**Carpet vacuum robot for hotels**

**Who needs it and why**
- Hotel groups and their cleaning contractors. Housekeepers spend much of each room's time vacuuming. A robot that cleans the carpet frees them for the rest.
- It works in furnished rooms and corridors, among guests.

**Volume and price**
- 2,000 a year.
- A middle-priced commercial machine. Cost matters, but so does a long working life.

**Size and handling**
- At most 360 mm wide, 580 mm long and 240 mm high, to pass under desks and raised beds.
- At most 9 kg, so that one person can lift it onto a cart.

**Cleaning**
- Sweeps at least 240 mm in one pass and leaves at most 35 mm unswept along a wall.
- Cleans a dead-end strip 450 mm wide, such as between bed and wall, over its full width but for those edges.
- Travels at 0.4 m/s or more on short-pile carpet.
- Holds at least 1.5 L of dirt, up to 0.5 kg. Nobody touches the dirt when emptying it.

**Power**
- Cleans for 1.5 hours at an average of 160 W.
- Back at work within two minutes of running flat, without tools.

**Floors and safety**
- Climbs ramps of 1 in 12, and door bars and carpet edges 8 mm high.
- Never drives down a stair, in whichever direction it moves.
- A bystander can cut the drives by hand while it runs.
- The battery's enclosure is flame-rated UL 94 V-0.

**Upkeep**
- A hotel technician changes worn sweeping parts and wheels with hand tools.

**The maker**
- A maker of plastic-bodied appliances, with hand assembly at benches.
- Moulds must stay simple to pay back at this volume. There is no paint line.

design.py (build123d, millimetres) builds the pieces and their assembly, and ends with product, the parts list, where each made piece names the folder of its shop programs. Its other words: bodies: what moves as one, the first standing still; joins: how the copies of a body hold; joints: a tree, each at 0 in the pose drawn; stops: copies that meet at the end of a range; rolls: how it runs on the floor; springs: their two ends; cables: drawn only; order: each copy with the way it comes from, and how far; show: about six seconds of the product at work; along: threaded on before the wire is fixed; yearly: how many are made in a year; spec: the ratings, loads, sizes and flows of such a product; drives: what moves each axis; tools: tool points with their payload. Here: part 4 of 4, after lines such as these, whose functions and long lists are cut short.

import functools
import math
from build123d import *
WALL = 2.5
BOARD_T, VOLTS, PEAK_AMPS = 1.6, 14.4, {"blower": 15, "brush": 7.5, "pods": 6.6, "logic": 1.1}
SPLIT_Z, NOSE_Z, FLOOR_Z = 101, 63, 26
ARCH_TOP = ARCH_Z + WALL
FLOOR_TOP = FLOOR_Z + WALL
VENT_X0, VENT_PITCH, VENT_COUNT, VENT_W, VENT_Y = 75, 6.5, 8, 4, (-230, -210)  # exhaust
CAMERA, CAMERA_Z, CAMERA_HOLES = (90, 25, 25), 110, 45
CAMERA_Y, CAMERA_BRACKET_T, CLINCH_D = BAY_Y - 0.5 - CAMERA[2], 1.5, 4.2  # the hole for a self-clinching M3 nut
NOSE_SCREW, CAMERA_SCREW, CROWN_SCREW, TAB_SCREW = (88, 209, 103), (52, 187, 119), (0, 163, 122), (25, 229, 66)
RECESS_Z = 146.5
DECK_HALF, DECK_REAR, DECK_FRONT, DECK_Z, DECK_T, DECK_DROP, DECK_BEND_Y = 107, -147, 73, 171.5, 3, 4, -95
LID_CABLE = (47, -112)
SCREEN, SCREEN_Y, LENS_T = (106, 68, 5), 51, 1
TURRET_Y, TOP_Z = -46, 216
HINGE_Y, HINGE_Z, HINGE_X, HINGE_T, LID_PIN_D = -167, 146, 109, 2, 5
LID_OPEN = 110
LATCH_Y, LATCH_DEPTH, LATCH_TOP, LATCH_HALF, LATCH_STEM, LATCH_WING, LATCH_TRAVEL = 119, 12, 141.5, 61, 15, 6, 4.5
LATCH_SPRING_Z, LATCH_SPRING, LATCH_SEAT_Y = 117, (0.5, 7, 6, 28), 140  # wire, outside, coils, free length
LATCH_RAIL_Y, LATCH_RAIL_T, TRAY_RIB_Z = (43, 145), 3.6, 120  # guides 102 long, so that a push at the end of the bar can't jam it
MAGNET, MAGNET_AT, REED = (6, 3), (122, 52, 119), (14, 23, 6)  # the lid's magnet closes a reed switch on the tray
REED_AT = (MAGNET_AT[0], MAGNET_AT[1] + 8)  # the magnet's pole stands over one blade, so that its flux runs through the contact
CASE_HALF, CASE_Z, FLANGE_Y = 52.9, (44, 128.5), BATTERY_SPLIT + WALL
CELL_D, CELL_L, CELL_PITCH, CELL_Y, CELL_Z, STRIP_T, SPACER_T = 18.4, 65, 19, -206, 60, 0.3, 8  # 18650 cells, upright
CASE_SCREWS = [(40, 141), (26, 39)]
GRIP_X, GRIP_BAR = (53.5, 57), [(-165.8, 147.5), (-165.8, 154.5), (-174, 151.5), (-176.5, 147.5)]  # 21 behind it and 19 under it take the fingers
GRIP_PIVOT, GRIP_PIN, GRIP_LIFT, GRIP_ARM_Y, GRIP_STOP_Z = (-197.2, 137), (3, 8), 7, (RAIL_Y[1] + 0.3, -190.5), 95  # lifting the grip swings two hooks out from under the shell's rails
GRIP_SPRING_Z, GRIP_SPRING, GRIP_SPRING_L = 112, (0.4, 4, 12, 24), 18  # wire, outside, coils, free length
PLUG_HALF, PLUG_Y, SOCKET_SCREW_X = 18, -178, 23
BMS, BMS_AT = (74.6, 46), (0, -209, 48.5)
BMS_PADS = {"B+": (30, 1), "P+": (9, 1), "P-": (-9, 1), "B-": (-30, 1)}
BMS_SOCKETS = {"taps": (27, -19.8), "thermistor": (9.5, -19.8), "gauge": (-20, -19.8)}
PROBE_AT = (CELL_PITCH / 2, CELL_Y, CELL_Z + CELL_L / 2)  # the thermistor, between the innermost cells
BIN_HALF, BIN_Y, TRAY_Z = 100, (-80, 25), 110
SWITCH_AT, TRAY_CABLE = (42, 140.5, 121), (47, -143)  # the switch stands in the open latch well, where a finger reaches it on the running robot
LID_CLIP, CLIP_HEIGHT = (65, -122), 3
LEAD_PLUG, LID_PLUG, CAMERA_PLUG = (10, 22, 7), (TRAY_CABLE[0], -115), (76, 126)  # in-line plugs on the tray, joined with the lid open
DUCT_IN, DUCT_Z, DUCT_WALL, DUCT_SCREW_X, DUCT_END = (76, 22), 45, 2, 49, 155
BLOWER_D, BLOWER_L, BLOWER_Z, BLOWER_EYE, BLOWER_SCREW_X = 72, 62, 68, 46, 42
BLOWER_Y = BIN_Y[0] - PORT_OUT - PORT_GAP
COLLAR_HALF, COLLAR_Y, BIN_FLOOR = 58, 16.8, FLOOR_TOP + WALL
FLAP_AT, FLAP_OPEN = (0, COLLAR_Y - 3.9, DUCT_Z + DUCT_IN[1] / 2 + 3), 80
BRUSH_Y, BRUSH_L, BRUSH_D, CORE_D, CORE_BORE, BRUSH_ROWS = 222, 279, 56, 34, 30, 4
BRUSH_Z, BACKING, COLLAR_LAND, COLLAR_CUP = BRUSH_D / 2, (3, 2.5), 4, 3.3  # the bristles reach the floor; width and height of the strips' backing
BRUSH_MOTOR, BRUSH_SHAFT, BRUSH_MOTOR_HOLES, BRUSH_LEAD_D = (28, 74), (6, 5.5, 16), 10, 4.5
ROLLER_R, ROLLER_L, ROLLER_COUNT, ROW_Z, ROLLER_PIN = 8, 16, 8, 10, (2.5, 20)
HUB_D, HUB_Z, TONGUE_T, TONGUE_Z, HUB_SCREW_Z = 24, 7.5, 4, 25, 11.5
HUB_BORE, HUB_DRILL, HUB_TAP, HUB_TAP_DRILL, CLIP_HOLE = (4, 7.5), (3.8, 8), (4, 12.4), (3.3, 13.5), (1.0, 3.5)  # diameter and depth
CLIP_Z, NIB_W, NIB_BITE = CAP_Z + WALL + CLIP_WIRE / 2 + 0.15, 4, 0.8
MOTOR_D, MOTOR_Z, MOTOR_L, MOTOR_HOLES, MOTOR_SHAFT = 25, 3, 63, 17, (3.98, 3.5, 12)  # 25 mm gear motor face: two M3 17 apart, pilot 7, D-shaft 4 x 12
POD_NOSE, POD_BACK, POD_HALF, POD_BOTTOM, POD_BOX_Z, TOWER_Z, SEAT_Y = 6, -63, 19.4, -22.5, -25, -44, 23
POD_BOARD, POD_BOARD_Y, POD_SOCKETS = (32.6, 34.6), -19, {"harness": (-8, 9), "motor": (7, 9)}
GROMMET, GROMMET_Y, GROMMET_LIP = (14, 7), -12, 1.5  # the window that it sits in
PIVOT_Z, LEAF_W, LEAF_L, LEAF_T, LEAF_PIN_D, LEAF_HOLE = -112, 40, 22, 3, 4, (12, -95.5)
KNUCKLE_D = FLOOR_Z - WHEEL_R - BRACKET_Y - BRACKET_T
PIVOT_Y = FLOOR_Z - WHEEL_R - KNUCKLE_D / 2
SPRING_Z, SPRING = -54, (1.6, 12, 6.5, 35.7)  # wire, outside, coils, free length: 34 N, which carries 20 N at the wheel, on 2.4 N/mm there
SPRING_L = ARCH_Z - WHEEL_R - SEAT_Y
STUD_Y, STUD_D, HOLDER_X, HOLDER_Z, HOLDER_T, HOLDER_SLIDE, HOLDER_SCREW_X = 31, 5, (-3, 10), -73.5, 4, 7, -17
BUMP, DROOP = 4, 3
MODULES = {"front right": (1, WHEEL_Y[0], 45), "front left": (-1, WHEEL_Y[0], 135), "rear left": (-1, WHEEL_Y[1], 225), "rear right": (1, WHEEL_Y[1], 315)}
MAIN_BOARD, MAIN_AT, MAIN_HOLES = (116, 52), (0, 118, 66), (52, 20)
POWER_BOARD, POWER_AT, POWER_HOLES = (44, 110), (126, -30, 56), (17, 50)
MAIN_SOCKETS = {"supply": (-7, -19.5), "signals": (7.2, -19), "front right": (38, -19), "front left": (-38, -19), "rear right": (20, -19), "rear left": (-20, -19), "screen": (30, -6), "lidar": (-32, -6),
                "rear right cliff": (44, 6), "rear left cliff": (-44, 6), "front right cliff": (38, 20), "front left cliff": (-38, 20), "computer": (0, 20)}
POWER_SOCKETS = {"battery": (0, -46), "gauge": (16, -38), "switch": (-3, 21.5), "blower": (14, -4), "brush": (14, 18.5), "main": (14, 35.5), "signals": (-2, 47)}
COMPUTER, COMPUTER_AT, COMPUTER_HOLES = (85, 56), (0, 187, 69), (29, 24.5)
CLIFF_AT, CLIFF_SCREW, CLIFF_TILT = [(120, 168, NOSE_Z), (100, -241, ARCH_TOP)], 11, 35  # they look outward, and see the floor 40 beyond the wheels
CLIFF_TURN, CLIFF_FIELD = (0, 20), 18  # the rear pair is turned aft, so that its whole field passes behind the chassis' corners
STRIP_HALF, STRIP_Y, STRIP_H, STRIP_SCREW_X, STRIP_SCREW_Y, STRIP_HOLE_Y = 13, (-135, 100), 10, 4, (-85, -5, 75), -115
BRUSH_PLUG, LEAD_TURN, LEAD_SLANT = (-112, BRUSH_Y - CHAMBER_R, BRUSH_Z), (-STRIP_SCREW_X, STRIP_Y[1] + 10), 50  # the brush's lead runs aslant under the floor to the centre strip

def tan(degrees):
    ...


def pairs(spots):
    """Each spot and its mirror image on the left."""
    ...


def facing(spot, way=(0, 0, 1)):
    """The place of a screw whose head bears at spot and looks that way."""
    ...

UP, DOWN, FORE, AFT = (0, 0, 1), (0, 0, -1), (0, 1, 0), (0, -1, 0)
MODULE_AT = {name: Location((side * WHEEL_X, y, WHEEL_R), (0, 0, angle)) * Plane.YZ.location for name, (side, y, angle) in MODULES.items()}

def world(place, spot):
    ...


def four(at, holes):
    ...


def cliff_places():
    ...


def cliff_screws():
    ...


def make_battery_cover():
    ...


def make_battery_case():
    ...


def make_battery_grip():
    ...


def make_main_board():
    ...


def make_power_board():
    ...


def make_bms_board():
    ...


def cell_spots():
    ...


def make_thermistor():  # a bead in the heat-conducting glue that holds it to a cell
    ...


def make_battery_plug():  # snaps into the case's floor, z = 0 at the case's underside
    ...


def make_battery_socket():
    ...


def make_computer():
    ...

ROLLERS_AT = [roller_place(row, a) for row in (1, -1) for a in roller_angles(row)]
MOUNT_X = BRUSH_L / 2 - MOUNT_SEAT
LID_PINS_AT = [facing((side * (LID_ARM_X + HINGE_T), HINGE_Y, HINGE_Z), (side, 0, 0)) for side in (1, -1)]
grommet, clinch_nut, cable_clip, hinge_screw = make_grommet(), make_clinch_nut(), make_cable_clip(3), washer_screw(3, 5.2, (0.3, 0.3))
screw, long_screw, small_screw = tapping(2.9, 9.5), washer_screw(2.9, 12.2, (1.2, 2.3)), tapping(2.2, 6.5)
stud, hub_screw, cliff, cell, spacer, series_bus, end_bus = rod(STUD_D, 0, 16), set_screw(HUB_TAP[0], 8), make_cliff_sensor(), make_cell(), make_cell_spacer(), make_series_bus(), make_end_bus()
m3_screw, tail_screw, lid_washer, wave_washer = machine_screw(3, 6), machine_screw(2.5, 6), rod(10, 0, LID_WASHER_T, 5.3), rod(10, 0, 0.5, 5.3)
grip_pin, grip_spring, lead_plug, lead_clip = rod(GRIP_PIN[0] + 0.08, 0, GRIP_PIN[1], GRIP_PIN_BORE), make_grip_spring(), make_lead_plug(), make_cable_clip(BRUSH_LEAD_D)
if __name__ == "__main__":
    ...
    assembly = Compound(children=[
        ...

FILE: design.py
        *[facing((x, y, z + WALL)) * m3_screw for x, y, z in pairs([CAMERA_SCREW])],  # Camera bracket screw
        *[facing((x, y, z - CAMERA_BRACKET_T), DOWN) * clinch_nut for x, y, z in pairs([CAMERA_SCREW])],  # Camera bracket nut
        Pos(MAIN_AT) * make_main_board(),  # Main board-1
        Pos(POWER_AT) * make_power_board(),  # Power board-1
        Pos(COMPUTER_AT) * make_computer(),  # Computer-1
        *[facing((x, y, z + BOARD_T)) * screw for x, y, z in four(MAIN_AT, MAIN_HOLES) + four(POWER_AT, POWER_HOLES)],  # Board screw
        *[facing((x, y, z + BOARD_T)) * small_screw for x, y, z in four(COMPUTER_AT, COMPUTER_HOLES)],  # Computer screw
        *[place * cliff for place in cliff_places()],  # Cliff sensor
        *[facing((x, y, z + 3 + BOARD_T)) * small_screw for x, y, z in cliff_screws()],  # Sensor screw
        Pos(0, PLUG_Y, 0) * make_battery_socket(),  # Battery socket-1
        *[facing((side * SOCKET_SCREW_X, PLUG_Y + 6, FLOOR_TOP + 7 + WALL)) * screw for side in (1, -1)],  # Socket screw
        Location() * make_battery_case(),  # Battery case-1
        Location() * make_battery_cover(),  # Battery cover-1
        Location() * make_battery_grip(),  # Battery grip-1
        Pos(0, PLUG_Y, CASE_Z[0]) * make_battery_plug(),  # Battery plug-1
        Pos(BMS_AT) * make_bms_board(),  # Battery board-1
        *[facing((x, CELL_Y + y, CELL_Z + CELL_L * (k // 5 % 2)), DOWN if k // 5 % 2 else UP) * cell for k, (x, y) in enumerate(cell_spots())],  # Cell
        Pos(PROBE_AT) * make_thermistor(),  # Cell thermistor-1
        *[Pos(0, CELL_Y, z) * spacer for z in (CELL_Z, CELL_Z + CELL_L - SPACER_T)],  # Cell spacer
        *[Pos(0, CELL_Y + row * CELL_PITCH, z) * series_bus for row, z in ((1, CELL_Z + CELL_L), (0, CELL_Z - STRIP_T), (-1, CELL_Z + CELL_L))],  # Series bus
        *[Pos(0, CELL_Y + row * CELL_PITCH, CELL_Z - STRIP_T) * end_bus for row in (1.5, -1.5)],  # End bus
        *[facing((x, FLANGE_Y, z), FORE) * screw for x, z in pairs(CASE_SCREWS)],  # Case screw
        *[facing((side * (GRIP_X[1] - GRIP_PIN[1]), *GRIP_PIVOT), (side, 0, 0)) * grip_pin for side in (1, -1)],  # Grip pin
        *[facing((side * sum(GRIP_X) / 2, GRIP_ARM_Y[1], GRIP_SPRING_Z), FORE) * grip_spring for side in (1, -1)],  # Grip spring
    ])


# ---------------------------------------------------------------- The product

WHITE, GREY, BLACK, DARK = "#d9d9d7 plastic", "#8b8b88 plastic", "#1b1b1a plastic", "#3c3c3a plastic"


def made(material, finish, *names):
    return {name: {"folder": name.lower().replace(" ", "_"), "material": material, "finish": finish} for name in names}


def bought(what, *names, **more):
    return {name: {"bought": what, **more} for name in names}


def tapped(d, pitch, *holes):
    return [{"male": False, "d": d, "pitch": pitch, "from": a, "to": b} for a, b in holes]


def threaded(d, pitch, length):
    return [{"male": True, "d": d, "pitch": pitch, "from": (0, 0, 0), "to": (0, 0, -length)}]


def copies(name, count, first=0):
    return [f"{name}-{first + k + 1}" for k in range(count)]


def of_module(k, *kinds):
    """The copies that belong to module k; a kind is a name, or a name and its count in a module."""
    return [copy for kind in kinds for name, count in [kind if isinstance(kind, tuple) else (kind, 1)] for copy in copies(name, count, k * count)]


def way(place, direction):
    return tuple(round(b - a, 6) for a, b in zip(world(place, (0, 0, 0)), world(place, direction)))


def put(names, come_from, travel=30):
    return {"put": [names] if isinstance(names, str) else names, "from": come_from, "travel": travel}


def lead(d, *stops, finish="black rubber"):
    """A cable along straight runs between corners, bent at 3.3 diameters; a body's name holds for the corners after it."""
    corners, body = [], "frame"
    for stop in stops:
        if isinstance(stop, str):
            body = stop
        else:
            corners.append((body, Vector(stop)))
    runs = [(b[1] - a[1]).normalized() for a, b in zip(corners, corners[1:])]
    through = [(*corners[0], runs[0])]
    for (body, corner), come, go in zip(corners[1:], runs, runs[1:]):
        back = 3.3 * d * tan(come.get_angle(go) / 2)
        through += [(body, corner - come * back, come), (body, corner + go * back, go)]
    through.append((*corners[-1], runs[-1]))
    return {"d": d, "finish": finish, "through": [[body, [round(v, 2) for v in spot], [round(v, 3) for v in run]] for body, spot, run in through]}


ROLLERS = 2 * ROLLER_COUNT
LEAF_THREADS = lambda up: tapped(3, 0.5, *[((side * LEAF_HOLE[0], up * KNUCKLE_D / 2, LEAF_HOLE[1] - PIVOT_Z), (side * LEAF_HOLE[0], up * (KNUCKLE_D / 2 - LEAF_T), LEAF_HOLE[1] - PIVOT_Z)) for side in (1, -1)])
WHEEL_MOTOR = "DC planetary gear motor 25 mm, 12 V 9 W, 100:1, with Hall encoder and D-shaft"
BRUSH_DRIVE = "brushless gear motor 28 mm, 14.4 V 40 W, 5:1, with its driver and tacho output"
BLOWER = "brushless vacuum motor with fan, 72 mm, 14.4 V 110 W, with its driver and tacho output"
LIDAR = "lidar scanner 360 degrees, 5 V 2.5 W, with its motor"
BAG = "disposable vacuum bag 1.7 L with wedge collar and non-return flap"
HINGE = "steel friction hinge 40 x 22 x 3, 0.2 N m, leaves tapped M3"  # its friction damps the suspension

pieces = {
    **made("PC-ABS", WHITE, "Shell", "Lid", "Deck", "Lidar guard", "Latch"),
    **made("PC-ABS V0", WHITE, "Chassis", "Battery case", "Battery cover"),
    **made("PC-ABS", GREY, "Right skirt", "Left skirt", "Head cover"),
    **made("PC-ABS", BLACK, "Riser", "Battery grip"),
    **made("ABS", BLACK, "Bin", "Tray"),
    **made("ABS", DARK, "Centre strip", "Brush chamber"),
    **made("PP", DARK, "Duct"),
    **made("acetal (POM)", GREY, "Sole plate"),
    **made("acetal (POM)", "#e8e6df plastic", "Bearing ring", "Stud holder"),
    **made("PA6-GF30", DARK, "Motor pod", "Brush mount", "Brush dog", "Brush collar", "Wheel frame", "Wheel cap"),
    **made("PA6", DARK, "Wheel cover"),
    **made("TPU", "black rubber", "Roller"),
    **made("acrylic", "clear", "Screen lens"),
    **made("foam", "#262626 plastic", "Lid seal", "Duct gasket", "Blower gasket", "Filter seal", "Bag seal"),
    **made("steel DC01", "zinc steel", "Pod bracket", "Camera bracket"),
    **made("steel DC01", "blackened steel", "Right lid arm", "Left lid arm", "Lid bracket"),
    **made("free-cutting steel 11SMnPb30", "blackened steel", "Lid pin"),
    **made("aluminium 6061-T6", "aluminium", "Hub", "Brush core"),
    **made("spring steel", "zinc steel", "Wheel spring", "Latch spring", "Grip spring", "Wheel clip"),
    **made("FR4", "green plastic", "Main board", "Power board", "Pod board", "Battery board"),
    **bought("TAPPING 2.9x9.5", "Skirt screw", "Nose screw", "Strip screw", "Pod screw", "Holder screw", "Head screw", "Duct screw", "Blower screw", "Tray screw", "Tab screw",
             "Lidar screw", "Riser screw", "Lid arm screw", "Lid bracket screw", "Board screw", "Socket screw", "Case screw"),
    **bought("TAPPING 2.9x9.5", "Side screw", finish="blackened steel"),
    **bought("thread-forming screw 2.9 x 13 with a captive washer 9 x 0.8", "Tail screw", material="steel", finish="zinc steel", grams=1, threads=threaded(2.9, -1.1, 12.2)),
    **bought("ISO10511 M3", "Latch stop nut"),
    **bought("CLINCH M3", "Camera bracket nut"),
    **bought("TAPPING 2.2x6.5", "Guard screw", "Computer screw", "Sensor screw"),
    **bought("TAPPING 2.2x9.5", "Wheel screw"),
    **bought("TAPPING 2.2x16", "Cap screw"),
    # The screws into the motors, the hubs and the wheel hinges have a locking patch.
    **bought("ISO10642 M3x6", "Motor screw"),
    **bought("ISO4026 M4x8", "Hub screw"),
    **bought("button head screw M3 x 6 with a captive washer 9 x 0.8", "Hinge screw", material="steel", finish="zinc steel", grams=0.8, threads=threaded(3, 0.5, 5.2)),
    **bought("ISO7045 M3x5", "Flange screw"),
    **bought("ISO7045 M3x6", "Camera screw", "Camera bracket screw"),
    **bought("ISO10642 M3x8", "Sole screw"),
    **bought("INSERT M3x6", "Sole insert"),
    **bought("ISO4762 M3x8", "Latch stop"),
    **bought("thread-forming screw 2.9 x 9.5 with a captive washer 9 x 0.8", "Spring keeper", material="steel", finish="zinc steel", grams=0.9, threads=threaded(2.9, -1.1, 8.7)),
    **bought("light-duty coiled spring pin ISO 8751, 3 x 8", "Grip pin", material="spring steel", finish="blackened steel", grams=0.2),
    **bought("MAGNET 6x3", "Lid magnet"),
    **bought("ISO7045 M2.5x6", "Brush motor screw"),
    **bought("centre-grooved pin ISO 8742, 2.5 x 20, length to h11", "Roller pin", material="steel", finish="steel", grams=0.75),
    **bought("STUD M5x16", "Travel stud"),  # self-clinching; its flush head and serrations are left out
    **bought("NYLON M5", "Friction washer"),
    **bought("DIN137 M5", "Wave washer"),
    **bought("DIN6799 4", "Pin clip"),
    **bought("BEARING 6804", "Brush bearing inner ring", "Brush bearing outer ring"),
    **bought("lithium-ion cell 18650 in a steel can, 3.6 V 3.4 Ah 10 A", "Cell", material="steel", finish="#2f8f5b plastic", grams=47),
    **bought("SWITCH rocker", "Power switch"),
    **bought(HINGE, "Hinge upper leaf", material="steel", finish="zinc steel", grams=28, threads=LEAF_THREADS(1)),
    **bought(HINGE, "Hinge lower leaf", material="steel", finish="zinc steel", grams=24, threads=LEAF_THREADS(-1)),
    **bought(WHEEL_MOTOR, "Wheel motor", material="steel", finish="zinc steel", grams=105, threads=tapped(3, 0.5, *[((side * MOTOR_HOLES / 2, 0, MOTOR_Z), (side * MOTOR_HOLES / 2, 0, MOTOR_Z - 5)) for side in (1, -1)])),
    **bought(WHEEL_MOTOR, "Wheel motor shaft", material="steel", finish="steel", grams=2),
    **bought(BRUSH_DRIVE, "Brush motor", material="steel", finish="zinc steel", grams=215, threads=tapped(2.5, 0.45, *[((0, side * BRUSH_MOTOR_HOLES / 2, 0), (0, side * BRUSH_MOTOR_HOLES / 2, 5)) for side in (1, -1)])),
    **bought(BRUSH_DRIVE, "Brush motor shaft", material="steel", finish="steel", grams=5.5),
    **bought(BLOWER, "Blower", material="PA6-GF30", finish=DARK, grams=310),
    **bought(BLOWER, "Impeller", material="aluminium", finish="aluminium", grams=55),
    **bought(LIDAR, "Lidar base", material="PC", finish="#101010 plastic", grams=115),
    **bought(LIDAR, "Lidar head", material="PC", finish="#101010 plastic", grams=75),
    **bought("touch screen 4.3 inch with serial controller, 5 V 1.2 W", "Screen", material="glass", finish="#55555a plastic", grams=62),
    **bought("stereo depth camera 90 x 25 x 25, USB 5 V 2 W", "Depth camera", material="aluminium", finish="#202226 paint", grams=72, threads=tapped(3, 0.5, *[((side * CAMERA_HOLES / 2, 0, 0), (side * CAMERA_HOLES / 2, 0, 6)) for side in (1, -1)])),
    **bought("single-board Linux computer 85 x 56 with Wi-Fi and heat sink, 5 V 7 W", "Computer", material="FR4", finish="green plastic", grams=68),
    **bought(f"infrared time-of-flight floor sensor, optics tilted {CLIFF_TILT} degrees, field {CLIFF_FIELD} degrees, 3.3 V 0.06 W", "Cliff sensor", material="FR4", finish=BLACK, grams=3),
    **bought("five-way blade battery connector, pack side, 35 A", "Battery plug", material="PBT-GF30", finish=BLACK, grams=11),
    **bought("five-way blade battery connector, base side, 35 A", "Battery socket", material="PBT-GF30", finish=BLACK, grams=19),
    **bought("18650 spacer 4 x 5", "Cell spacer", material="PC-ABS", finish=BLACK, grams=19),
    **bought("punched nickel-plated steel strip for 18650 cells, 2 x 5", "Series bus", material="steel", finish="nickel", grams=5),
    **bought("nickel-plated steel strip for 18650 cells, 1 x 5", "End bus", material="steel", finish="nickel", grams=2),
    **bought("nylon strip brush in an aluminium backing 3 x 2.5, wound to a helix", "Bristle strip", material="PA6", finish="#111111 plastic", grams=9),
    **bought("pleated filter cartridge 130 x 76 x 14 with a pull tab", "Filter", material="card", finish="#f0efe8 plastic", grams=33),
    **bought(BAG, "Bag", material="fabric", finish="#efece2 plastic", grams=22),
    **bought(BAG, "Bag flap", material="PP", finish="#efece2 plastic", grams=0.9),
    **bought("oval rubber grommet for a 14 x 7 hole in 2 mm sheet", "Harness grommet", material="rubber", finish="black rubber", grams=0.4),
    **bought("oval rubber blanking grommet for a 28 x 64 hole in a 2.5 mm panel", "Fuse cover", material="rubber", finish="black rubber", grams=5),
    **bought("self-adhesive cable clip 12 x 12 for 3 mm", "Lid cable clip", material="PA6", finish=BLACK, grams=0.3),
    **bought("self-adhesive cable clip 12 x 12 for 4.5 mm", "Brush lead clip", material="PA6", finish=BLACK, grams=0.4),
    **bought("keyed in-line plug and socket, 5 ways, 3 A, on an adhesive foot", "Tray lead plug", material="PA6", finish=BLACK, grams=2.5),
    **bought("keyed in-line plug and socket, 4 ways, 8.5 A, on an adhesive foot", "Brush lead plug", material="PA6", finish=BLACK, grams=3),
    **bought("reed switch in a flat housing 23 x 14 x 6, 0.5 A", "Lid switch", material="PA6", finish=BLACK, grams=2.5),
    **bought("NTC thermistor bead 10k on leads", "Cell thermistor", material="PC", finish=BLACK, grams=0.2),
}
pieces["Wheel clip"]["flexible"] = True
pieces["Hub"]["threads"] = tapped(HUB_TAP[0], 0.7, ((HUB_D / 2, 0, HUB_SCREW_Z), (HUB_D / 2 - HUB_TAP[1], 0, HUB_SCREW_Z)))

bodies = {
    "frame": ["Chassis-1"],
    "lid": ["Lid-1", "Riser-1", "Deck-1", "Lidar guard-1", "Lidar base-1", "Screen-1", "Screen lens-1", "Right lid arm-1", "Left lid arm-1", "Lid magnet-1", *copies("Lid cable clip", 2),
            *[c for name in ("Lidar screw", "Guard screw", "Side screw", "Riser screw", "Lid arm screw") for c in copies(name, 4)]],
    "scanner": ["Lidar head-1"],
    "latch": ["Latch-1"],
    "impeller": ["Impeller-1"],
    "bag flap": ["Bag flap-1"],
    "brush": ["Brush core-1", "Brush dog-1", "Brush motor shaft-1", *copies("Bristle strip", BRUSH_ROWS), *copies("Brush collar", 2), *copies("Brush bearing outer ring", 2)],
    "battery": ["Battery case-1", "Battery cover-1", "Battery plug-1", "Battery board-1", *copies("Cell", 20), *copies("Cell spacer", 2), *copies("Series bus", 3), *copies("End bus", 2),
                "Cell thermistor-1", *copies("Case screw", 4), *copies("Grip pin", 2), *copies("Grip spring", 2)],
    "grip": ["Battery grip-1"],
}

joints = [
    {"name": "brush", "type": "hinge", "on": "frame", "moves": "brush", "at": (0, BRUSH_Y, BRUSH_Z), "axis": (1, 0, 0)},
    {"name": "blower", "type": "hinge", "on": "frame", "moves": "impeller", "at": (0, BLOWER_Y, BLOWER_Z), "axis": FORE},
    {"name": "latch", "type": "slide", "on": "frame", "moves": "latch", "at": (0, LATCH_Y, TRAY_Z), "axis": FORE, "range": [0, LATCH_TRAVEL]},
    # Shut, the latch holds the lid; open, it leans past centre on its stop. The washers at its pins only slow its fall.
    {"name": "lid", "type": "hinge", "on": "frame", "moves": "lid", "at": (0, HINGE_Y, HINGE_Z), "axis": (1, 0, 0), "range": [0, LID_OPEN], "after": {"latch": LATCH_TRAVEL}, "holds_by": "hand"},
    {"name": "lidar", "type": "hinge", "on": "lid", "moves": "scanner", "at": (0, TURRET_Y, DECK_Z), "axis": UP},
    {"name": "bag flap", "type": "hinge", "on": "frame", "moves": "bag flap", "at": FLAP_AT, "axis": (-1, 0, 0), "range": [0, FLAP_OPEN], "holds_by": "load"},
    # The grip's hooks lock the pack in, whichever way up the robot is. About 8 N on the grip frees them, and the same pull then lifts the pack.
    {"name": "battery", "type": "slide", "on": "frame", "moves": "battery", "at": (0, PLUG_Y, CASE_Z[0]), "axis": UP, "range": [0, 140], "comes_out": True, "after": {"grip": GRIP_LIFT}, "holds_by": "hand"},
    {"name": "grip", "type": "hinge", "on": "battery", "moves": "grip", "at": (0, *GRIP_PIVOT), "axis": (1, 0, 0), "range": [0, GRIP_LIFT]},
]
drives = [
    {"joint": "brush", "by": ["Brush motor-1", "Brush motor shaft-1"], "rated": 0.15, "peak": 0.4, "speed": 10800},
    {"joint": "blower", "by": ["Blower-1", "Impeller-1"], "rated": 0.03, "peak": 0.06, "speed": 150000},
    {"joint": "lidar", "by": ["Lidar base-1", "Lidar head-1"], "rated": 0.004, "peak": 0.01, "speed": 3600},
]
stops = [{"joint": "latch", "at": 0, "between": ["Latch-1", "Latch stop-1"]}, {"joint": "latch", "at": LATCH_TRAVEL, "between": ["Latch-1", "Tray-1"]}, {"joint": "lid", "at": LID_OPEN, "between": ["Deck-1", "Shell-1"]}]
stops += [{"joint": "grip", "at": end, "between": ["Battery grip-1", "Battery case-1"]} for end in (0, GRIP_LIFT)]
springs = [{"copy": "Latch spring-1", "from": ["frame", (0, LATCH_SEAT_Y, LATCH_SPRING_Z)], "to": ["latch", (0, LATCH_Y + WALL, LATCH_SPRING_Z)]}]
springs += [{"copy": f"Grip spring-{k}", "from": ["battery", (x, GRIP_ARM_Y[1] + GRIP_SPRING_L, GRIP_SPRING_Z)], "to": ["grip", (x, GRIP_ARM_Y[1], GRIP_SPRING_Z)]}
            for k, x in ((1, sum(GRIP_X) / 2), (2, -sum(GRIP_X) / 2))]
joins = [
    *[[f"Brush bearing inner ring-{k}", f"Brush mount-{k}", "press"] for k in (1, 2)], ["Brush bearing outer ring-1", "Brush core-1", "press"],
    *[[copy, "Brush core-1", "glue"] for copy in ["Brush dog-1", *copies("Bristle strip", BRUSH_ROWS), *copies("Brush collar", 2)]],  # epoxy; the collars also trap the strips' ends
    *[[copy, "Bin-1", "glue"] for copy in ("Lid seal-1", "Duct gasket-1", "Blower gasket-1", "Filter seal-1", "Bag seal-1")],
    *[[copy, "Brush chamber-1", "glue"] for copy in ("Duct gasket-2", "Brush lead plug-1")], *[[insert, "Brush chamber-1", "press"] for insert in copies("Sole insert", 6)],
    *[[copy, "Tray-1", "glue"] for copy in ["Lid switch-1", *copies("Tray lead plug", 3)]], *[[clip, "Chassis-1", "glue"] for clip in copies("Brush lead clip", 2)],
    *[[copy, "Lid-1", "glue"] for copy in ["Lid magnet-1", *copies("Lid cable clip", 2)]], ["Screen-1", "Riser-1", "glue"], ["Screen lens-1", "Screen-1", "glue"],
    *[[nut, "Camera bracket-1", "press"] for nut in copies("Camera bracket nut", 2)], *[[pin, "Battery case-1", "press"] for pin in copies("Grip pin", 2)],
    ["Cell thermistor-1", "Cell-8", "glue"], ["Fuse cover-1", "Tray-1", "snap"],
    ["Power switch-1", "Tray-1", "snap"], ["Battery plug-1", "Battery case-1", "snap"],  # their spring catches are left out
    ["Filter-1", "Bin-1", "rests"], ["Bag-1", "Bin-1", "rests"],  # each is also wedged in its slots against its foam
    *[[cell, spacer, "press"] for cell in copies("Cell", 20) for spacer in copies("Cell spacer", 2)],  # the spacers grip by small ribs that are left out
    *[[bus, cell, "weld"] for bus, first, count in (("End bus-1", 0, 5), ("Series bus-1", 0, 10), ("Series bus-2", 5, 10), ("Series bus-3", 10, 10), ("End bus-2", 15, 5)) for cell in copies("Cell", count, first)],
]
order = [{"put": ["Chassis-1"]}]

for k, (name, at) in enumerate(MODULE_AT.items()):
    one = lambda *kinds: of_module(k, *kinds)
    outward, inward, across = way(at, (0, 0, 1)), way(at, (0, 0, -1)), way(at, (1, 0, 0))
    rollers, pins, covers = one(("Roller", ROLLERS)), one(("Roller pin", ROLLERS)), one(("Wheel cover", 2))
    bodies[f"{name} arm"] = one("Motor pod", "Bearing ring", "Wheel motor", ("Motor screw", 2), "Pod board", "Pod bracket", "Travel stud", "Harness grommet", ("Pod screw", 3), "Hinge lower leaf", ("Flange screw", 2))
    bodies[f"{name} wheel"] = one("Wheel frame", "Wheel cap", "Hub", "Hub screw", "Wheel motor shaft", ("Cap screw", 4), ("Wheel screw", 4)) + covers
    bodies[f"{name} clip"] = one("Wheel clip")
    joints += [
        {"name": f"{name} suspension", "type": "hinge", "on": "frame", "moves": f"{name} arm", "at": world(at, (0, PIVOT_Y, PIVOT_Z)), "axis": way(at, (-1, 0, 0)), "range": [-DROOP, BUMP], "lifted": True},
        {"name": f"{name} wheel", "type": "hinge", "on": f"{name} arm", "moves": f"{name} wheel", "at": world(at, (0, 0, 0)), "axis": outward},
        {"name": f"{name} clip", "type": "hinge", "on": f"{name} wheel", "moves": f"{name} clip", "at": world(at, (0, 0, CLIP_Z)), "axis": way(at, (-1, 0, 0)), "range": [0, 180], "holds_by": one("Wheel clip", "Wheel cap")},
    ]
    for n, (roller_copy, pin, place) in enumerate(zip(rollers, pins, ROLLERS_AT), 1):
        bodies[f"{name} roller {n}"] = [roller_copy, pin]
        joins.append([roller_copy, pin, "overmould"])
        joints.append({"name": f"{name} roller {n}", "type": "hinge", "on": f"{name} wheel", "moves": f"{name} roller {n}", "at": world(at * place, (0, 0, 0)), "axis": way(at * place, UP)})
    drives.append({"joint": f"{name} wheel", "by": one("Wheel motor", "Wheel motor shaft"), "rated": 0.5, "peak": 1.0, "speed": 540})  # carpet asks about 0.37 N m, a ramp of 1 in 12 about 0.47
    stops += [{"joint": f"{name} suspension", "at": -DROOP, "between": one("Travel stud", "Stud holder")}, {"joint": f"{name} suspension", "at": BUMP, "between": [*one("Motor pod"), "Chassis-1"]}]
    springs.append({"copy": f"Wheel spring-{k + 1}", "from": ["frame", world(at, (0, SEAT_Y + SPRING_L, SPRING_Z))], "to": [f"{name} arm", world(at, (0, SEAT_Y, SPRING_Z))]})
    joins += [[*one(a, b), "press"] for a, b in (("Bearing ring", "Motor pod"), ("Travel stud", "Pod bracket"))] + [[*one("Harness grommet", "Pod bracket"), "snap"]]
    order += [
        *[{"group": f"{name} roller {n}", "steps": [{"put": [pin]}, put(roller_copy, way(at * place, UP), 20)]} for n, (roller_copy, pin, place) in enumerate(zip(rollers, pins, ROLLERS_AT), 1)],
        {"group": f"{name} wheel", "steps": [
            {"put": one("Wheel frame")}, *[put(f"@{name} roller {n + 1}", inward, 15) for n in range(ROLLER_COUNT, ROLLERS)], put(covers[1], inward, 12), put(one(("Wheel screw", 4)), inward, 16),
            *[put(f"@{name} roller {n + 1}", outward, 15) for n in range(ROLLER_COUNT)], put(covers[0], outward, 12), put(one("Wheel cap"), outward, 12), put(one(("Cap screw", 4)), outward, 22)]},
        {"group": f"{name} bracket", "steps": [{"put": one("Pod bracket")}, put(one("Travel stud"), outward, 20), put(one("Harness grommet"), outward, 6)]},
        {"group": f"{name} module", "steps": [
            {"put": one("Motor pod")}, put(one("Wheel motor", "Wheel motor shaft"), inward, 85), put(one(("Motor screw", 2)), outward, 20), put(one("Pod board"), inward, 40),
            put(f"@{name} bracket", inward, 10), put(one(("Pod screw", 3)), inward, 55), put(one("Hinge upper leaf", "Hinge lower leaf"), UP, 70), put(one(("Flange screw", 2)), DOWN, 10),
            put(one("Hub"), outward, 12), put(one("Hub screw"), across, 40), put(one("Bearing ring"), outward, 45), put(f"@{name} wheel", outward, 48),
            {"put": one("Wheel clip"), "in_place": "opened"}, put(one("Wheel spring"), UP, 25)]},
        put(f"@{name} module", DOWN, 90), put(one(("Hinge screw", 2)), UP, 85),
        {"put": one("Stud holder"), "path": [[v * HOLDER_SLIDE for v in across], [0, 0, 50]]}, put(one("Holder screw"), DOWN, 100),
    ]

order += [
    put("Battery socket-1", UP, 85), put(copies("Socket screw", 2), UP, 85), put("Power board-1", UP, 75), put(copies("Board screw", 4, 4), UP, 85),
    put(copies("Cliff sensor", 4), UP, 50), put(copies("Sensor screw", 8), UP, 50),
    {"group": "air path", "steps": [
        {"put": ["Bin-1"]}, put(["Filter seal-1", "Bag seal-1"], UP, 85), put("Lid seal-1", UP, 15), put("Duct gasket-1", FORE, 140), put("Blower gasket-1", AFT, 70),
        put("Duct-1", FORE, 140), put(copies("Duct screw", 2), FORE, 150), put(["Blower-1", "Impeller-1"], AFT, 70), put(copies("Blower screw", 2), AFT, 80)]},
    put("@air path", UP, 90), put("Main board-1", UP, 50), put(copies("Board screw", 4), UP, 85), put("Computer-1", (0, 0, 1), 20), put(copies("Computer screw", 4), UP, 60),
    # The motor's lead is threaded through its mount before the contacts go into their plug. The roll is a spare part: it slips off the motor, which stays on its lead.
    {"group": "brush motor", "steps": [
        {"put": ["Brush mount-2"]}, put(["Brush bearing inner ring-2", "Brush bearing outer ring-2"], (1, 0, 0), 12), put(["Brush motor-1", "Brush motor shaft-1"], (1, 0, 0), 10), put(copies("Brush motor screw", 2), (-1, 0, 0), 25)]},
    {"group": "brush", "steps": [
        {"put": ["Brush core-1"]}, put("Brush dog-1", (-1, 0, 0), 110), put(copies("Bristle strip", BRUSH_ROWS), (1, 0, 0), 290), put("Brush collar-1", (1, 0, 0), 15), put("Brush collar-2", (-1, 0, 0), 15),
        put(["Brush bearing inner ring-1", "Brush bearing outer ring-1"], (1, 0, 0), 15), put("Brush mount-1", (1, 0, 0), 15), put("@brush motor", (-1, 0, 0), 110)]},
    {"group": "head", "steps": [
        {"put": ["Brush chamber-1"]}, put(copies("Sole insert", 6), DOWN, 15), put("Brush lead plug-1", AFT, 50), put("@brush", DOWN, 60), put("Sole plate-1", DOWN, 35), put(copies("Sole screw", 6), DOWN, 15),
        put("Duct gasket-2", AFT, 10)]},
    {"put": ["@head"], "path": [[0, 2, 0], [0, 0, -70]]}, put(copies("Head screw", 4), UP, 70),
    put(copies("Brush lead clip", 2), DOWN, 30), put("Centre strip-1", DOWN, 15), put(copies("Strip screw", 3), DOWN, 20),
    # Every harness is laid and plugged now, from above; the two switches' plug goes on last, through the hatch.
    {"group": "tray", "steps": [
        {"put": ["Tray-1"]}, {"put": ["Latch-1"], "path": [[0, LATCH_RAIL_Y[0] - LATCH_RAIL_Y[1], 0], [0, 0, 20]]}, put("Latch stop-1", UP, 45), put("Latch stop nut-1", DOWN, 10),
        put("Latch spring-1", UP, 30), put("Spring keeper-1", UP, 35), put("Power switch-1", UP, 45), put(["Lid switch-1", *copies("Tray lead plug", 3)], UP, 15)]},
    put("@tray", UP, 30), put(copies("Tray screw", 6), UP, 25), put("Fuse cover-1", UP, 15),
    put("Filter-1", UP, 95), put(["Bag-1", "Bag flap-1"], UP, 95),
    {"group": "deck", "steps": [{"put": ["Deck-1"]}, put("Lidar guard-1", DOWN, 70), put(copies("Guard screw", 4), DOWN, 20)]},
    {"group": "lid", "steps": [
        {"put": ["Riser-1"]}, put(["Lidar base-1", "Lidar head-1"], UP, 25), put(copies("Lidar screw", 4), UP, 60), put("Screen-1", UP, 25), put("Screen lens-1", UP, 20), put("@deck", UP, 60),
        put(copies("Side screw", 4)[::2], (1, 0, 0), 15), put(copies("Side screw", 4)[1::2], (-1, 0, 0), 15), put("Lid-1", DOWN, 10), put(copies("Riser screw", 4), DOWN, 45), put(["Lid magnet-1", *copies("Lid cable clip", 2)], DOWN, 35)]},
    *[{"group": f"{hand} hinge", "steps": [
        {"put": [f"Lid pin-{k}"]}, *[put(copy, (-side, 0, 0), 12) for copy in (f"{hand.title()} lid arm-1", f"Friction washer-{k}", f"Lid bracket-{k}", f"Wave washer-{k}")],
        put(f"Pin clip-{k}", way(LID_PINS_AT[k - 1], (-1, 0, 0)), 12)]} for k, hand, side in ((1, "right", 1), (2, "left", -1))],
    {"group": "camera", "steps": [{"put": ["Camera bracket-1"]}, put(copies("Camera bracket nut", 2), DOWN, 20), put("Depth camera-1", FORE, 25), put(copies("Camera screw", 2), AFT, 10)]},
    {"group": "top", "steps": [
        {"put": ["Shell-1"]}, {"put": ["@camera"], "path": [[0, -2.6, 0], [0, 0, -70]]}, put(copies("Camera bracket screw", 2), UP, 20), put("@lid", UP, 60),
        put("@right hinge", DOWN, 60), put("@left hinge", DOWN, 60), put(copies("Lid arm screw", 4), DOWN, 50), put(copies("Lid bracket screw", 4), DOWN, 50)]},
    {**put("@top", UP, 90), "aside": {"Latch-1": [0, LATCH_TRAVEL, 0]}}, put(copies("Nose screw", 3), UP, 35), put(copies("Tail screw", 4), DOWN, 95),
    put("Head cover-1", UP, 170), put(copies("Tab screw", 2), UP, 70),
    put("Right skirt-1", (1, 0, 0), 110), put("Left skirt-1", (-1, 0, 0), 110), put(copies("Skirt screw", 8), DOWN, 110),
    {"group": "probed cell", "steps": [{"put": ["Cell-8"]}, put("Cell thermistor-1", (1, -1, 0), 10)]},
    {"group": "cells", "steps": [
        {"put": ["Cell spacer-1"]}, put("@probed cell", UP, 15), put([cell for cell in copies("Cell", 20) if cell != "Cell-8"], UP, 70), put("Cell spacer-2", UP, 15),
        put(["Series bus-1", "Series bus-3"], UP, 5), put(["Series bus-2", *copies("End bus", 2)], DOWN, 5)]},
    {"group": "grip", "steps": [{"put": ["Battery grip-1"]}, put(copies("Grip spring", 2), FORE, 30)]},
    # Until the cover goes on, the board stands out behind the case: its four leads are soldered from below, and its three plugs go in at its rear edge.
    {"group": "battery", "steps": [
        {"put": ["Battery case-1"]}, put("Battery plug-1", DOWN, 30), put("Battery board-1", AFT, 25), put("@cells", AFT, 45), put("Battery cover-1", AFT, 55), put(copies("Case screw", 4), FORE, 45),
        {"put": ["@grip"], "path": [[0, 4.4, 0], [0, 0, 70]]}, put("Grip pin-1", (1, 0, 0), 15), put("Grip pin-2", (-1, 0, 0), 15)]},
    put("@battery", UP, 145),  # the rails push the grip's hooks aside, until they spring in under them
]

# Supply: the pack, 4 x 5 cells, 14.4 V 17 Ah, good for 50 A, is charged outside the robot. Its board cuts it off on over-current, on high or low cells, on the heat of its
#   innermost cells, and when it is out of its bay; a 40 A fuse backs that up. It reports through an optocoupler. Leads of 2.5 mm2 and 35 A blades carry it to the power board.
# Currents in A, while cleaning / rated / peak:
#   blower       6.4 /  7.6 / 15     driver in the blower; 15 A fuse, two 10 A contacts a pole, 1.5 mm2; speed and tacho lines in its lead
#   brush        1.9 /  2.8 /  7.5   driver in the motor; 7.5 A fuse, 10 A contacts, 0.75 mm2; speed and tacho lines in its lead
#   four pods    1.7 /  3.0 /  6.6   7.5 A fuse, 10 A contacts, 1 mm2; then on the main board a 2 A fuse and a harness of 0.34 mm2 with a serial pair for each
#   logic        1.0 /  1.1 /  1.1   2 A fuse; 5 V 3 A for computer, lidar and screen, and by USB the camera; 3.3 V 0.3 A for controller, inertial sensor and cliff sensors
#   in all      11.0 / 14.5 / 30.2   11 A gives 1.5 hours, but only while the cells are new
# Pod board: H-bridge limited to 1.64 A, braking by shorting the motor; 3.3 V for its controller, the motor's encoder and a thermistor under the motor.
# Stop: the rocker in the open latch well turns off the power board's transistors, and so every drive, with no software in the way. Opening the lid does the same to the drives alone.
# The controller stops at a cliff, or when a tacho or encoder shows a stall. If it falls silent, the pods brake and the two speed lines are pulled low.
# It goes sideways at 0.35 m/s at most: a reading of 30 ms and braking at 3 m/s2 then take 31 of the cliff sensors' 40 mm.
def on_board(at, spot, z=None):
    return at[0] + spot[0], at[1] + spot[1], z or at[2] + BOARD_T + 1


def into(at, spot, z):
    """The last corner over a socket, and the socket."""
    return on_board(at, spot, z), on_board(at, spot)


def to_main(name, z):
    return (on_board(MAIN_AT, MAIN_SOCKETS[name])[0], FRONT_LANE, z), *into(MAIN_AT, MAIN_SOCKETS[name], z)


def to_power(name, z, aside=0):
    return into(POWER_AT, (POWER_SOCKETS[name][0] + aside, POWER_SOCKETS[name][1]), z)


def past_hinge(side):
    """Down through the lid, through a clip, and round a loop that lets the lid open, to its plug on the tray."""
    high, (x, y) = RECESS_Z - WALL - CLIP_HEIGHT, pairs([LID_PLUG])[side < 0]
    return (x, -103, 152), (x, LID_CLIP[1], high), (side * 77, LID_CLIP[1], high), "frame", (side * 103, -115, 116), (side * 103, -89, 116), (x, -89, PLUGGED_Z), (x, y + PLUG_END, PLUGGED_Z)


def off_well(side, x, z):
    """Down from the roof of a rear well, and along the bin's side."""
    return (side * x, -108, OVER_WELL), (side * x, REAR_LANES[1], z), (side * SIDE_LANE, -45, z), (side * SIDE_LANE, FRONT_LANE, z)


def from_socket(x, z, foot, top):
    """From the battery's socket, under the blower, and up behind the bin."""
    return (x, PLUG_Y + 12, z), (x, -155, z), (28, -122, z), (28, REAR_LANES[0], z), (foot, REAR_LANES[0], z), (foot + 45, REAR_LANES[0], top)


def under_cells(name, aside=0):
    """Out of a socket at the battery board's rear edge, and up to just under the cells."""
    x, y, z = on_board(BMS_AT, (BMS_SOCKETS[name][0] + aside, -BMS[1] / 2))
    return "battery", (x, y + 1, z + 1), (x, y - 4, z + 1), (x, y - 4, UNDER_CELLS)


def to_top_bus(row):
    """Up between four cells, and over to the edge of the strip's window."""
    x, y, z = 1.5 * CELL_PITCH, CELL_Y + row * CELL_PITCH, CELL_Z + CELL_L + STRIP_T
    return (x, y, UNDER_CELLS), (x, y, z), (x + (CELL_PITCH - 9) / 2, y, z)


REAR_LANES, FRONT_LANE, SIDE_LANE, OVER_WELL, UNDER_CELLS = (BIN_Y[0] - 1.8, BIN_Y[0] - 6.2), BIN_Y[1] + 4, BIN_HALF + 3.5, ARCH_TOP + 4, CELL_Z - 1.5
PLUGGED_Z, PLUG_END, BRUSH_PLUG_Y, UNDER_FLOOR = TRAY_Z + LEAD_PLUG[2] / 2, LEAD_PLUG[1] / 2, BRUSH_PLUG[1] - 3.7, FLOOR_Z - 3.75
RED, BLACK_CORE, GREY_CORE, WHITE_CORE = "red rubber", "black rubber", "grey rubber", "white rubber"
cables = [
    # To the power board: battery, gauge, blower, brush and the two switches
    lead(3.6, *from_socket(4.5, 35.6, 52, 94), *to_power("battery", 94, -3.6), finish=RED),
    lead(3.6, *from_socket(-4.5, 39.4, 50, 98), *to_power("battery", 98, 3.6)),
    lead(2, *from_socket(0, 32.6, 55, 77), (134, REAR_LANES[0], 77), *to_power("gauge", 77), finish=GREY_CORE),
    lead(5, (21, BLOWER_Y - BLOWER_L + 10, BLOWER_Z - 6), (41, BLOWER_Y - BLOWER_L + 10, BLOWER_Z - 6), (41, REAR_LANES[1], 52), (72, REAR_LANES[1], 52), (100, REAR_LANES[1], 71.5), (146, REAR_LANES[1], 71.5),
         *to_power("blower", 100)),
    lead(BRUSH_LEAD_D, (-MOUNT_X - 1, BRUSH_Y, BRUSH_Z), (-155, BRUSH_Y, BRUSH_Z), (-155, BRUSH_PLUG_Y, BRUSH_Z), (BRUSH_PLUG[0] - PLUG_END, BRUSH_PLUG_Y, BRUSH_Z)),
    lead(BRUSH_LEAD_D, (BRUSH_PLUG[0] + PLUG_END, BRUSH_PLUG_Y, BRUSH_Z), *[(LEAD_TURN[0] - (y - LEAD_TURN[1]) * tan(LEAD_SLANT), y, z) for y, z in ((BRUSH_PLUG_Y, BRUSH_Z), (155, UNDER_FLOOR))],
         (*LEAD_TURN, UNDER_FLOOR), (LEAD_TURN[0], STRIP_HOLE_Y + 8, UNDER_FLOOR), (LEAD_TURN[0], -148, 43.5), (41, -148, 46), (41, REAR_LANES[1], 44), (74, REAR_LANES[1], 44), (102, REAR_LANES[1], 66),
         (149, REAR_LANES[1], 66), (149, -42, 76), *to_power("brush", 100)),
    *[lead(1.6, (SWITCH_AT[0] + 3 * n, SWITCH_AT[1], SWITCH_AT[2] - 17), (SWITCH_AT[0] + 3 * n, SWITCH_AT[1], 95), (62 + 2 * n, 112 + n, OVER_WELL), (113 + n, 60 + n, OVER_WELL), *to_power("switch", OVER_WELL, n - 2), finish=colour)
      for n, colour in ((-1, BLACK_CORE), (1, RED))],
    *[lead(1.2, (REED_AT[0] + n, REED_AT[1] - REED[1] / 2, TRAY_Z + 3), (REED_AT[0] + n, 32, TRAY_Z + 3), (REED_AT[0] + n, 30, OVER_WELL), *to_power("switch", OVER_WELL, n + 2), finish=WHITE_CORE) for n in (-1, 1)],
    # From there to the main board, and on to the computer, the camera, the lidar and the screen
    lead(5, *to_power("main", 97)[::-1], (100, FRONT_LANE, 97), *to_main("supply", 97)),
    lead(3, *to_power("signals", 92)[::-1], (104, FRONT_LANE, 92), *to_main("signals", 92), finish=GREY_CORE),
    lead(3, *into(MAIN_AT, MAIN_SOCKETS["computer"], 92)[::-1], (0, COMPUTER_AT[1] - 24.5, 92), (0, COMPUTER_AT[1] - 24.5, COMPUTER_AT[2] + 9)),
    lead(3, (COMPUTER_AT[0] + 54, COMPUTER_AT[1] - 18, 76), *[(CAMERA_PLUG[0] + 21, y, z) for y, z in ((COMPUTER_AT[1] - 18, 76), (COMPUTER_AT[1] - 18, PLUGGED_Z), (CAMERA_PLUG[1] - 23, PLUGGED_Z))],
         (CAMERA_PLUG[0], CAMERA_PLUG[1] - 23, PLUGGED_Z), (CAMERA_PLUG[0], CAMERA_PLUG[1] - PLUG_END, PLUGGED_Z)),
    lead(3, (CAMERA_PLUG[0], CAMERA_PLUG[1] + PLUG_END, PLUGGED_Z), (CAMERA_PLUG[0], CAMERA_Y + 7, PLUGGED_Z), (CAMERA[0] / 2, CAMERA_Y + 7, CAMERA_Z)),
    lead(3, "lid", (-12, TURRET_Y - 34.5, 153), (-18, -89, 153), (-LID_CABLE[0], -89, 153), *past_hinge(-1)),
    lead(3, "lid", (LID_CABLE[0], SCREEN_Y - SCREEN[1] / 2, 151.5), *past_hinge(1)),
    *[lead(3, (x, y - PLUG_END, PLUGGED_Z), (x, y - 19, PLUGGED_Z), (x, -154, OVER_WELL), (side * 110, -146, OVER_WELL), *off_well(side, 110, 84.5), *to_main(name, 84.5))
      for side, name, (x, y) in zip((1, -1), ("screen", "lidar"), pairs([LID_PLUG]))],
    # In the pack: its four heavy leads, the gauge's lead, the thermistor's, and the three taps
    lead(3.6, "battery", (BMS_PADS["B-"][0], CELL_Y + 1.5 * CELL_PITCH, UNDER_CELLS), on_board(BMS_AT, BMS_PADS["B-"])),
    lead(3.6, "battery", (36, CELL_Y - 1.5 * CELL_PITCH, UNDER_CELLS), on_board(BMS_AT, BMS_PADS["B+"]), finish=RED),
    *[lead(3.6, "battery", (BMS_PADS[pad][0], PLUG_Y - 6, 52.5), (BMS_PADS[pad][0], -196, 56), on_board(BMS_AT, BMS_PADS[pad]), finish=colour) for pad, colour in (("P+", RED), ("P-", BLACK_CORE))],
    lead(0.9, *under_cells("gauge"), (BMS_SOCKETS["gauge"][0], -200, UNDER_CELLS), (0, -194, UNDER_CELLS), (0, PLUG_Y - 6, 52.5), finish=GREY_CORE),
    lead(0.9, *under_cells("thermistor"), (*PROBE_AT[:2], UNDER_CELLS), (*PROBE_AT[:2], 75), (PROBE_AT[0] - 1.6, PROBE_AT[1] + 1.6, PROBE_AT[2] - 5)),
    lead(0.9, *under_cells("taps", -1.25), (25.75, -200, UNDER_CELLS), *to_top_bus(1), finish=WHITE_CORE),
    lead(0.9, *under_cells("taps"), (27, -221, UNDER_CELLS), (27, CELL_Y - CELL_PITCH / 2, CELL_Z - 0.6), finish=WHITE_CORE),
    lead(0.9, *under_cells("taps", 1.25), *to_top_bus(-1), finish=WHITE_CORE),
]
for name, at in MODULE_AT.items():
    side, y, angle = MODULES[name]
    rise = [f"{name} arm", world(at, (-5, POD_BOARD_Y + 3.5, POD_BACK + 6)), world(at, (0, GROMMET_Y, POD_BACK + 1.5)), world(at, (0, GROMMET_Y, -78)), "frame"]
    if y > 0:
        cables.append(lead(3, *rise, world(at, (0, 42, -94)), on_board(MAIN_AT, (MAIN_SOCKETS[name][0], -52), 88), *into(MAIN_AT, MAIN_SOCKETS[name], 88)))
    else:
        cables.append(lead(3, *rise, world(at, (0, 32, -92)), (side * 58, REAR_LANES[1], 88), (side * SIDE_LANE, REAR_LANES[1], 88), (side * SIDE_LANE, FRONT_LANE, 88), *to_main(name, 88)))
    for k, (d, colour) in enumerate(((1, RED), (1, BLACK_CORE), (1.4, GREY_CORE))):  # the motor's two cores and the encoder's lead
        pin, mouth = POD_SOCKETS["motor"][0] + 2 * k - 2, POD_BOARD_Y + 2.8
        cables.append(lead(d, f"{name} arm", *[world(at, spot) for spot in ((pin, mouth, POD_BACK + 8), (pin, mouth, POD_BACK + 2.5), (pin + 2, 2 * k - 8, POD_BACK + 2.5), (6.5, 2 * k - 3, POD_BACK + 5))], finish=colour))
    x, y, z = pairs(CLIFF_AT)[(y < 0) * 2 + (side < 0)]
    if y > 0:
        cables.append(lead(2, (x, y, z + 8), (x, y, 88), (side * 60, 155, 88), *into(MAIN_AT, MAIN_SOCKETS[f"{name} cliff"], 88)))
    else:
        cables.append(lead(2, (x, y + 3, z + 6.5), (x, -215, z + 6.5), (side * 115, -170, OVER_WELL), *off_well(side, 115, 81), *to_main(f"{name} cliff", 81)))

product = {
    "name": "Commercial carpet vacuum robot",
    "yearly": 2000,
    "pieces": pieces, "bodies": bodies, "joins": joins, "joints": joints, "stops": stops, "springs": springs, "drives": drives, "cables": cables, "order": order,
    "tools": [{"on": "Bag-1", "at": (0, sum(BIN_Y) / 2, 70), "payload_kg": 0.5}],
    "rolls": {"along": FORE, "wheels": [[f"{name} wheel", *of_module(k, ("Roller", ROLLERS))] for k, name in enumerate(MODULES)]},
    "show": [
        {"move": {"roll": 300, "brush": 2160, "blower": 3600, "lidar": 1080, "bag flap": FLAP_OPEN}, "seconds": 1.6, "steady": True},
        {"move": {"roll": 0, "brush": 4320, "blower": 7200, "lidar": 2160}, "seconds": 1.6, "steady": True},
        {"move": {"latch": LATCH_TRAVEL, "bag flap": 0}, "seconds": 0.3},
        {"move": {"lid": 100}, "seconds": 1},
        {"move": {"lid": 0}, "seconds": 0.8},
        {"move": {"latch": 0, "grip": GRIP_LIFT}, "seconds": 0.2},
        {"move": {"battery": 110}, "seconds": 0.7},
        {"move": {"battery": 0}, "seconds": 0.6},
        {"move": {"grip": 0}, "seconds": 0.2},
    ],
    "spec": {"size": [322, 520, 216], "grams": 8100, "volts": VOLTS, "watts": 160, "run_hours": 1.5,
             "flows": [{"of": "air", "in": (0, BRUSH_Y - BRUSH_D / 2 - 5, BRUSH_Z), "out": (0, COLLAR_Y - 30, DUCT_Z), "open": {"bag flap": FLAP_OPEN}, "bore": 16},
                       {"of": "air", "in": (6, BIN_Y[0] - 4, BLOWER_Z), "out": (VENT_X0, sum(VENT_Y) / 2, ARCH_TOP + 4), "bore": 4}]},
}
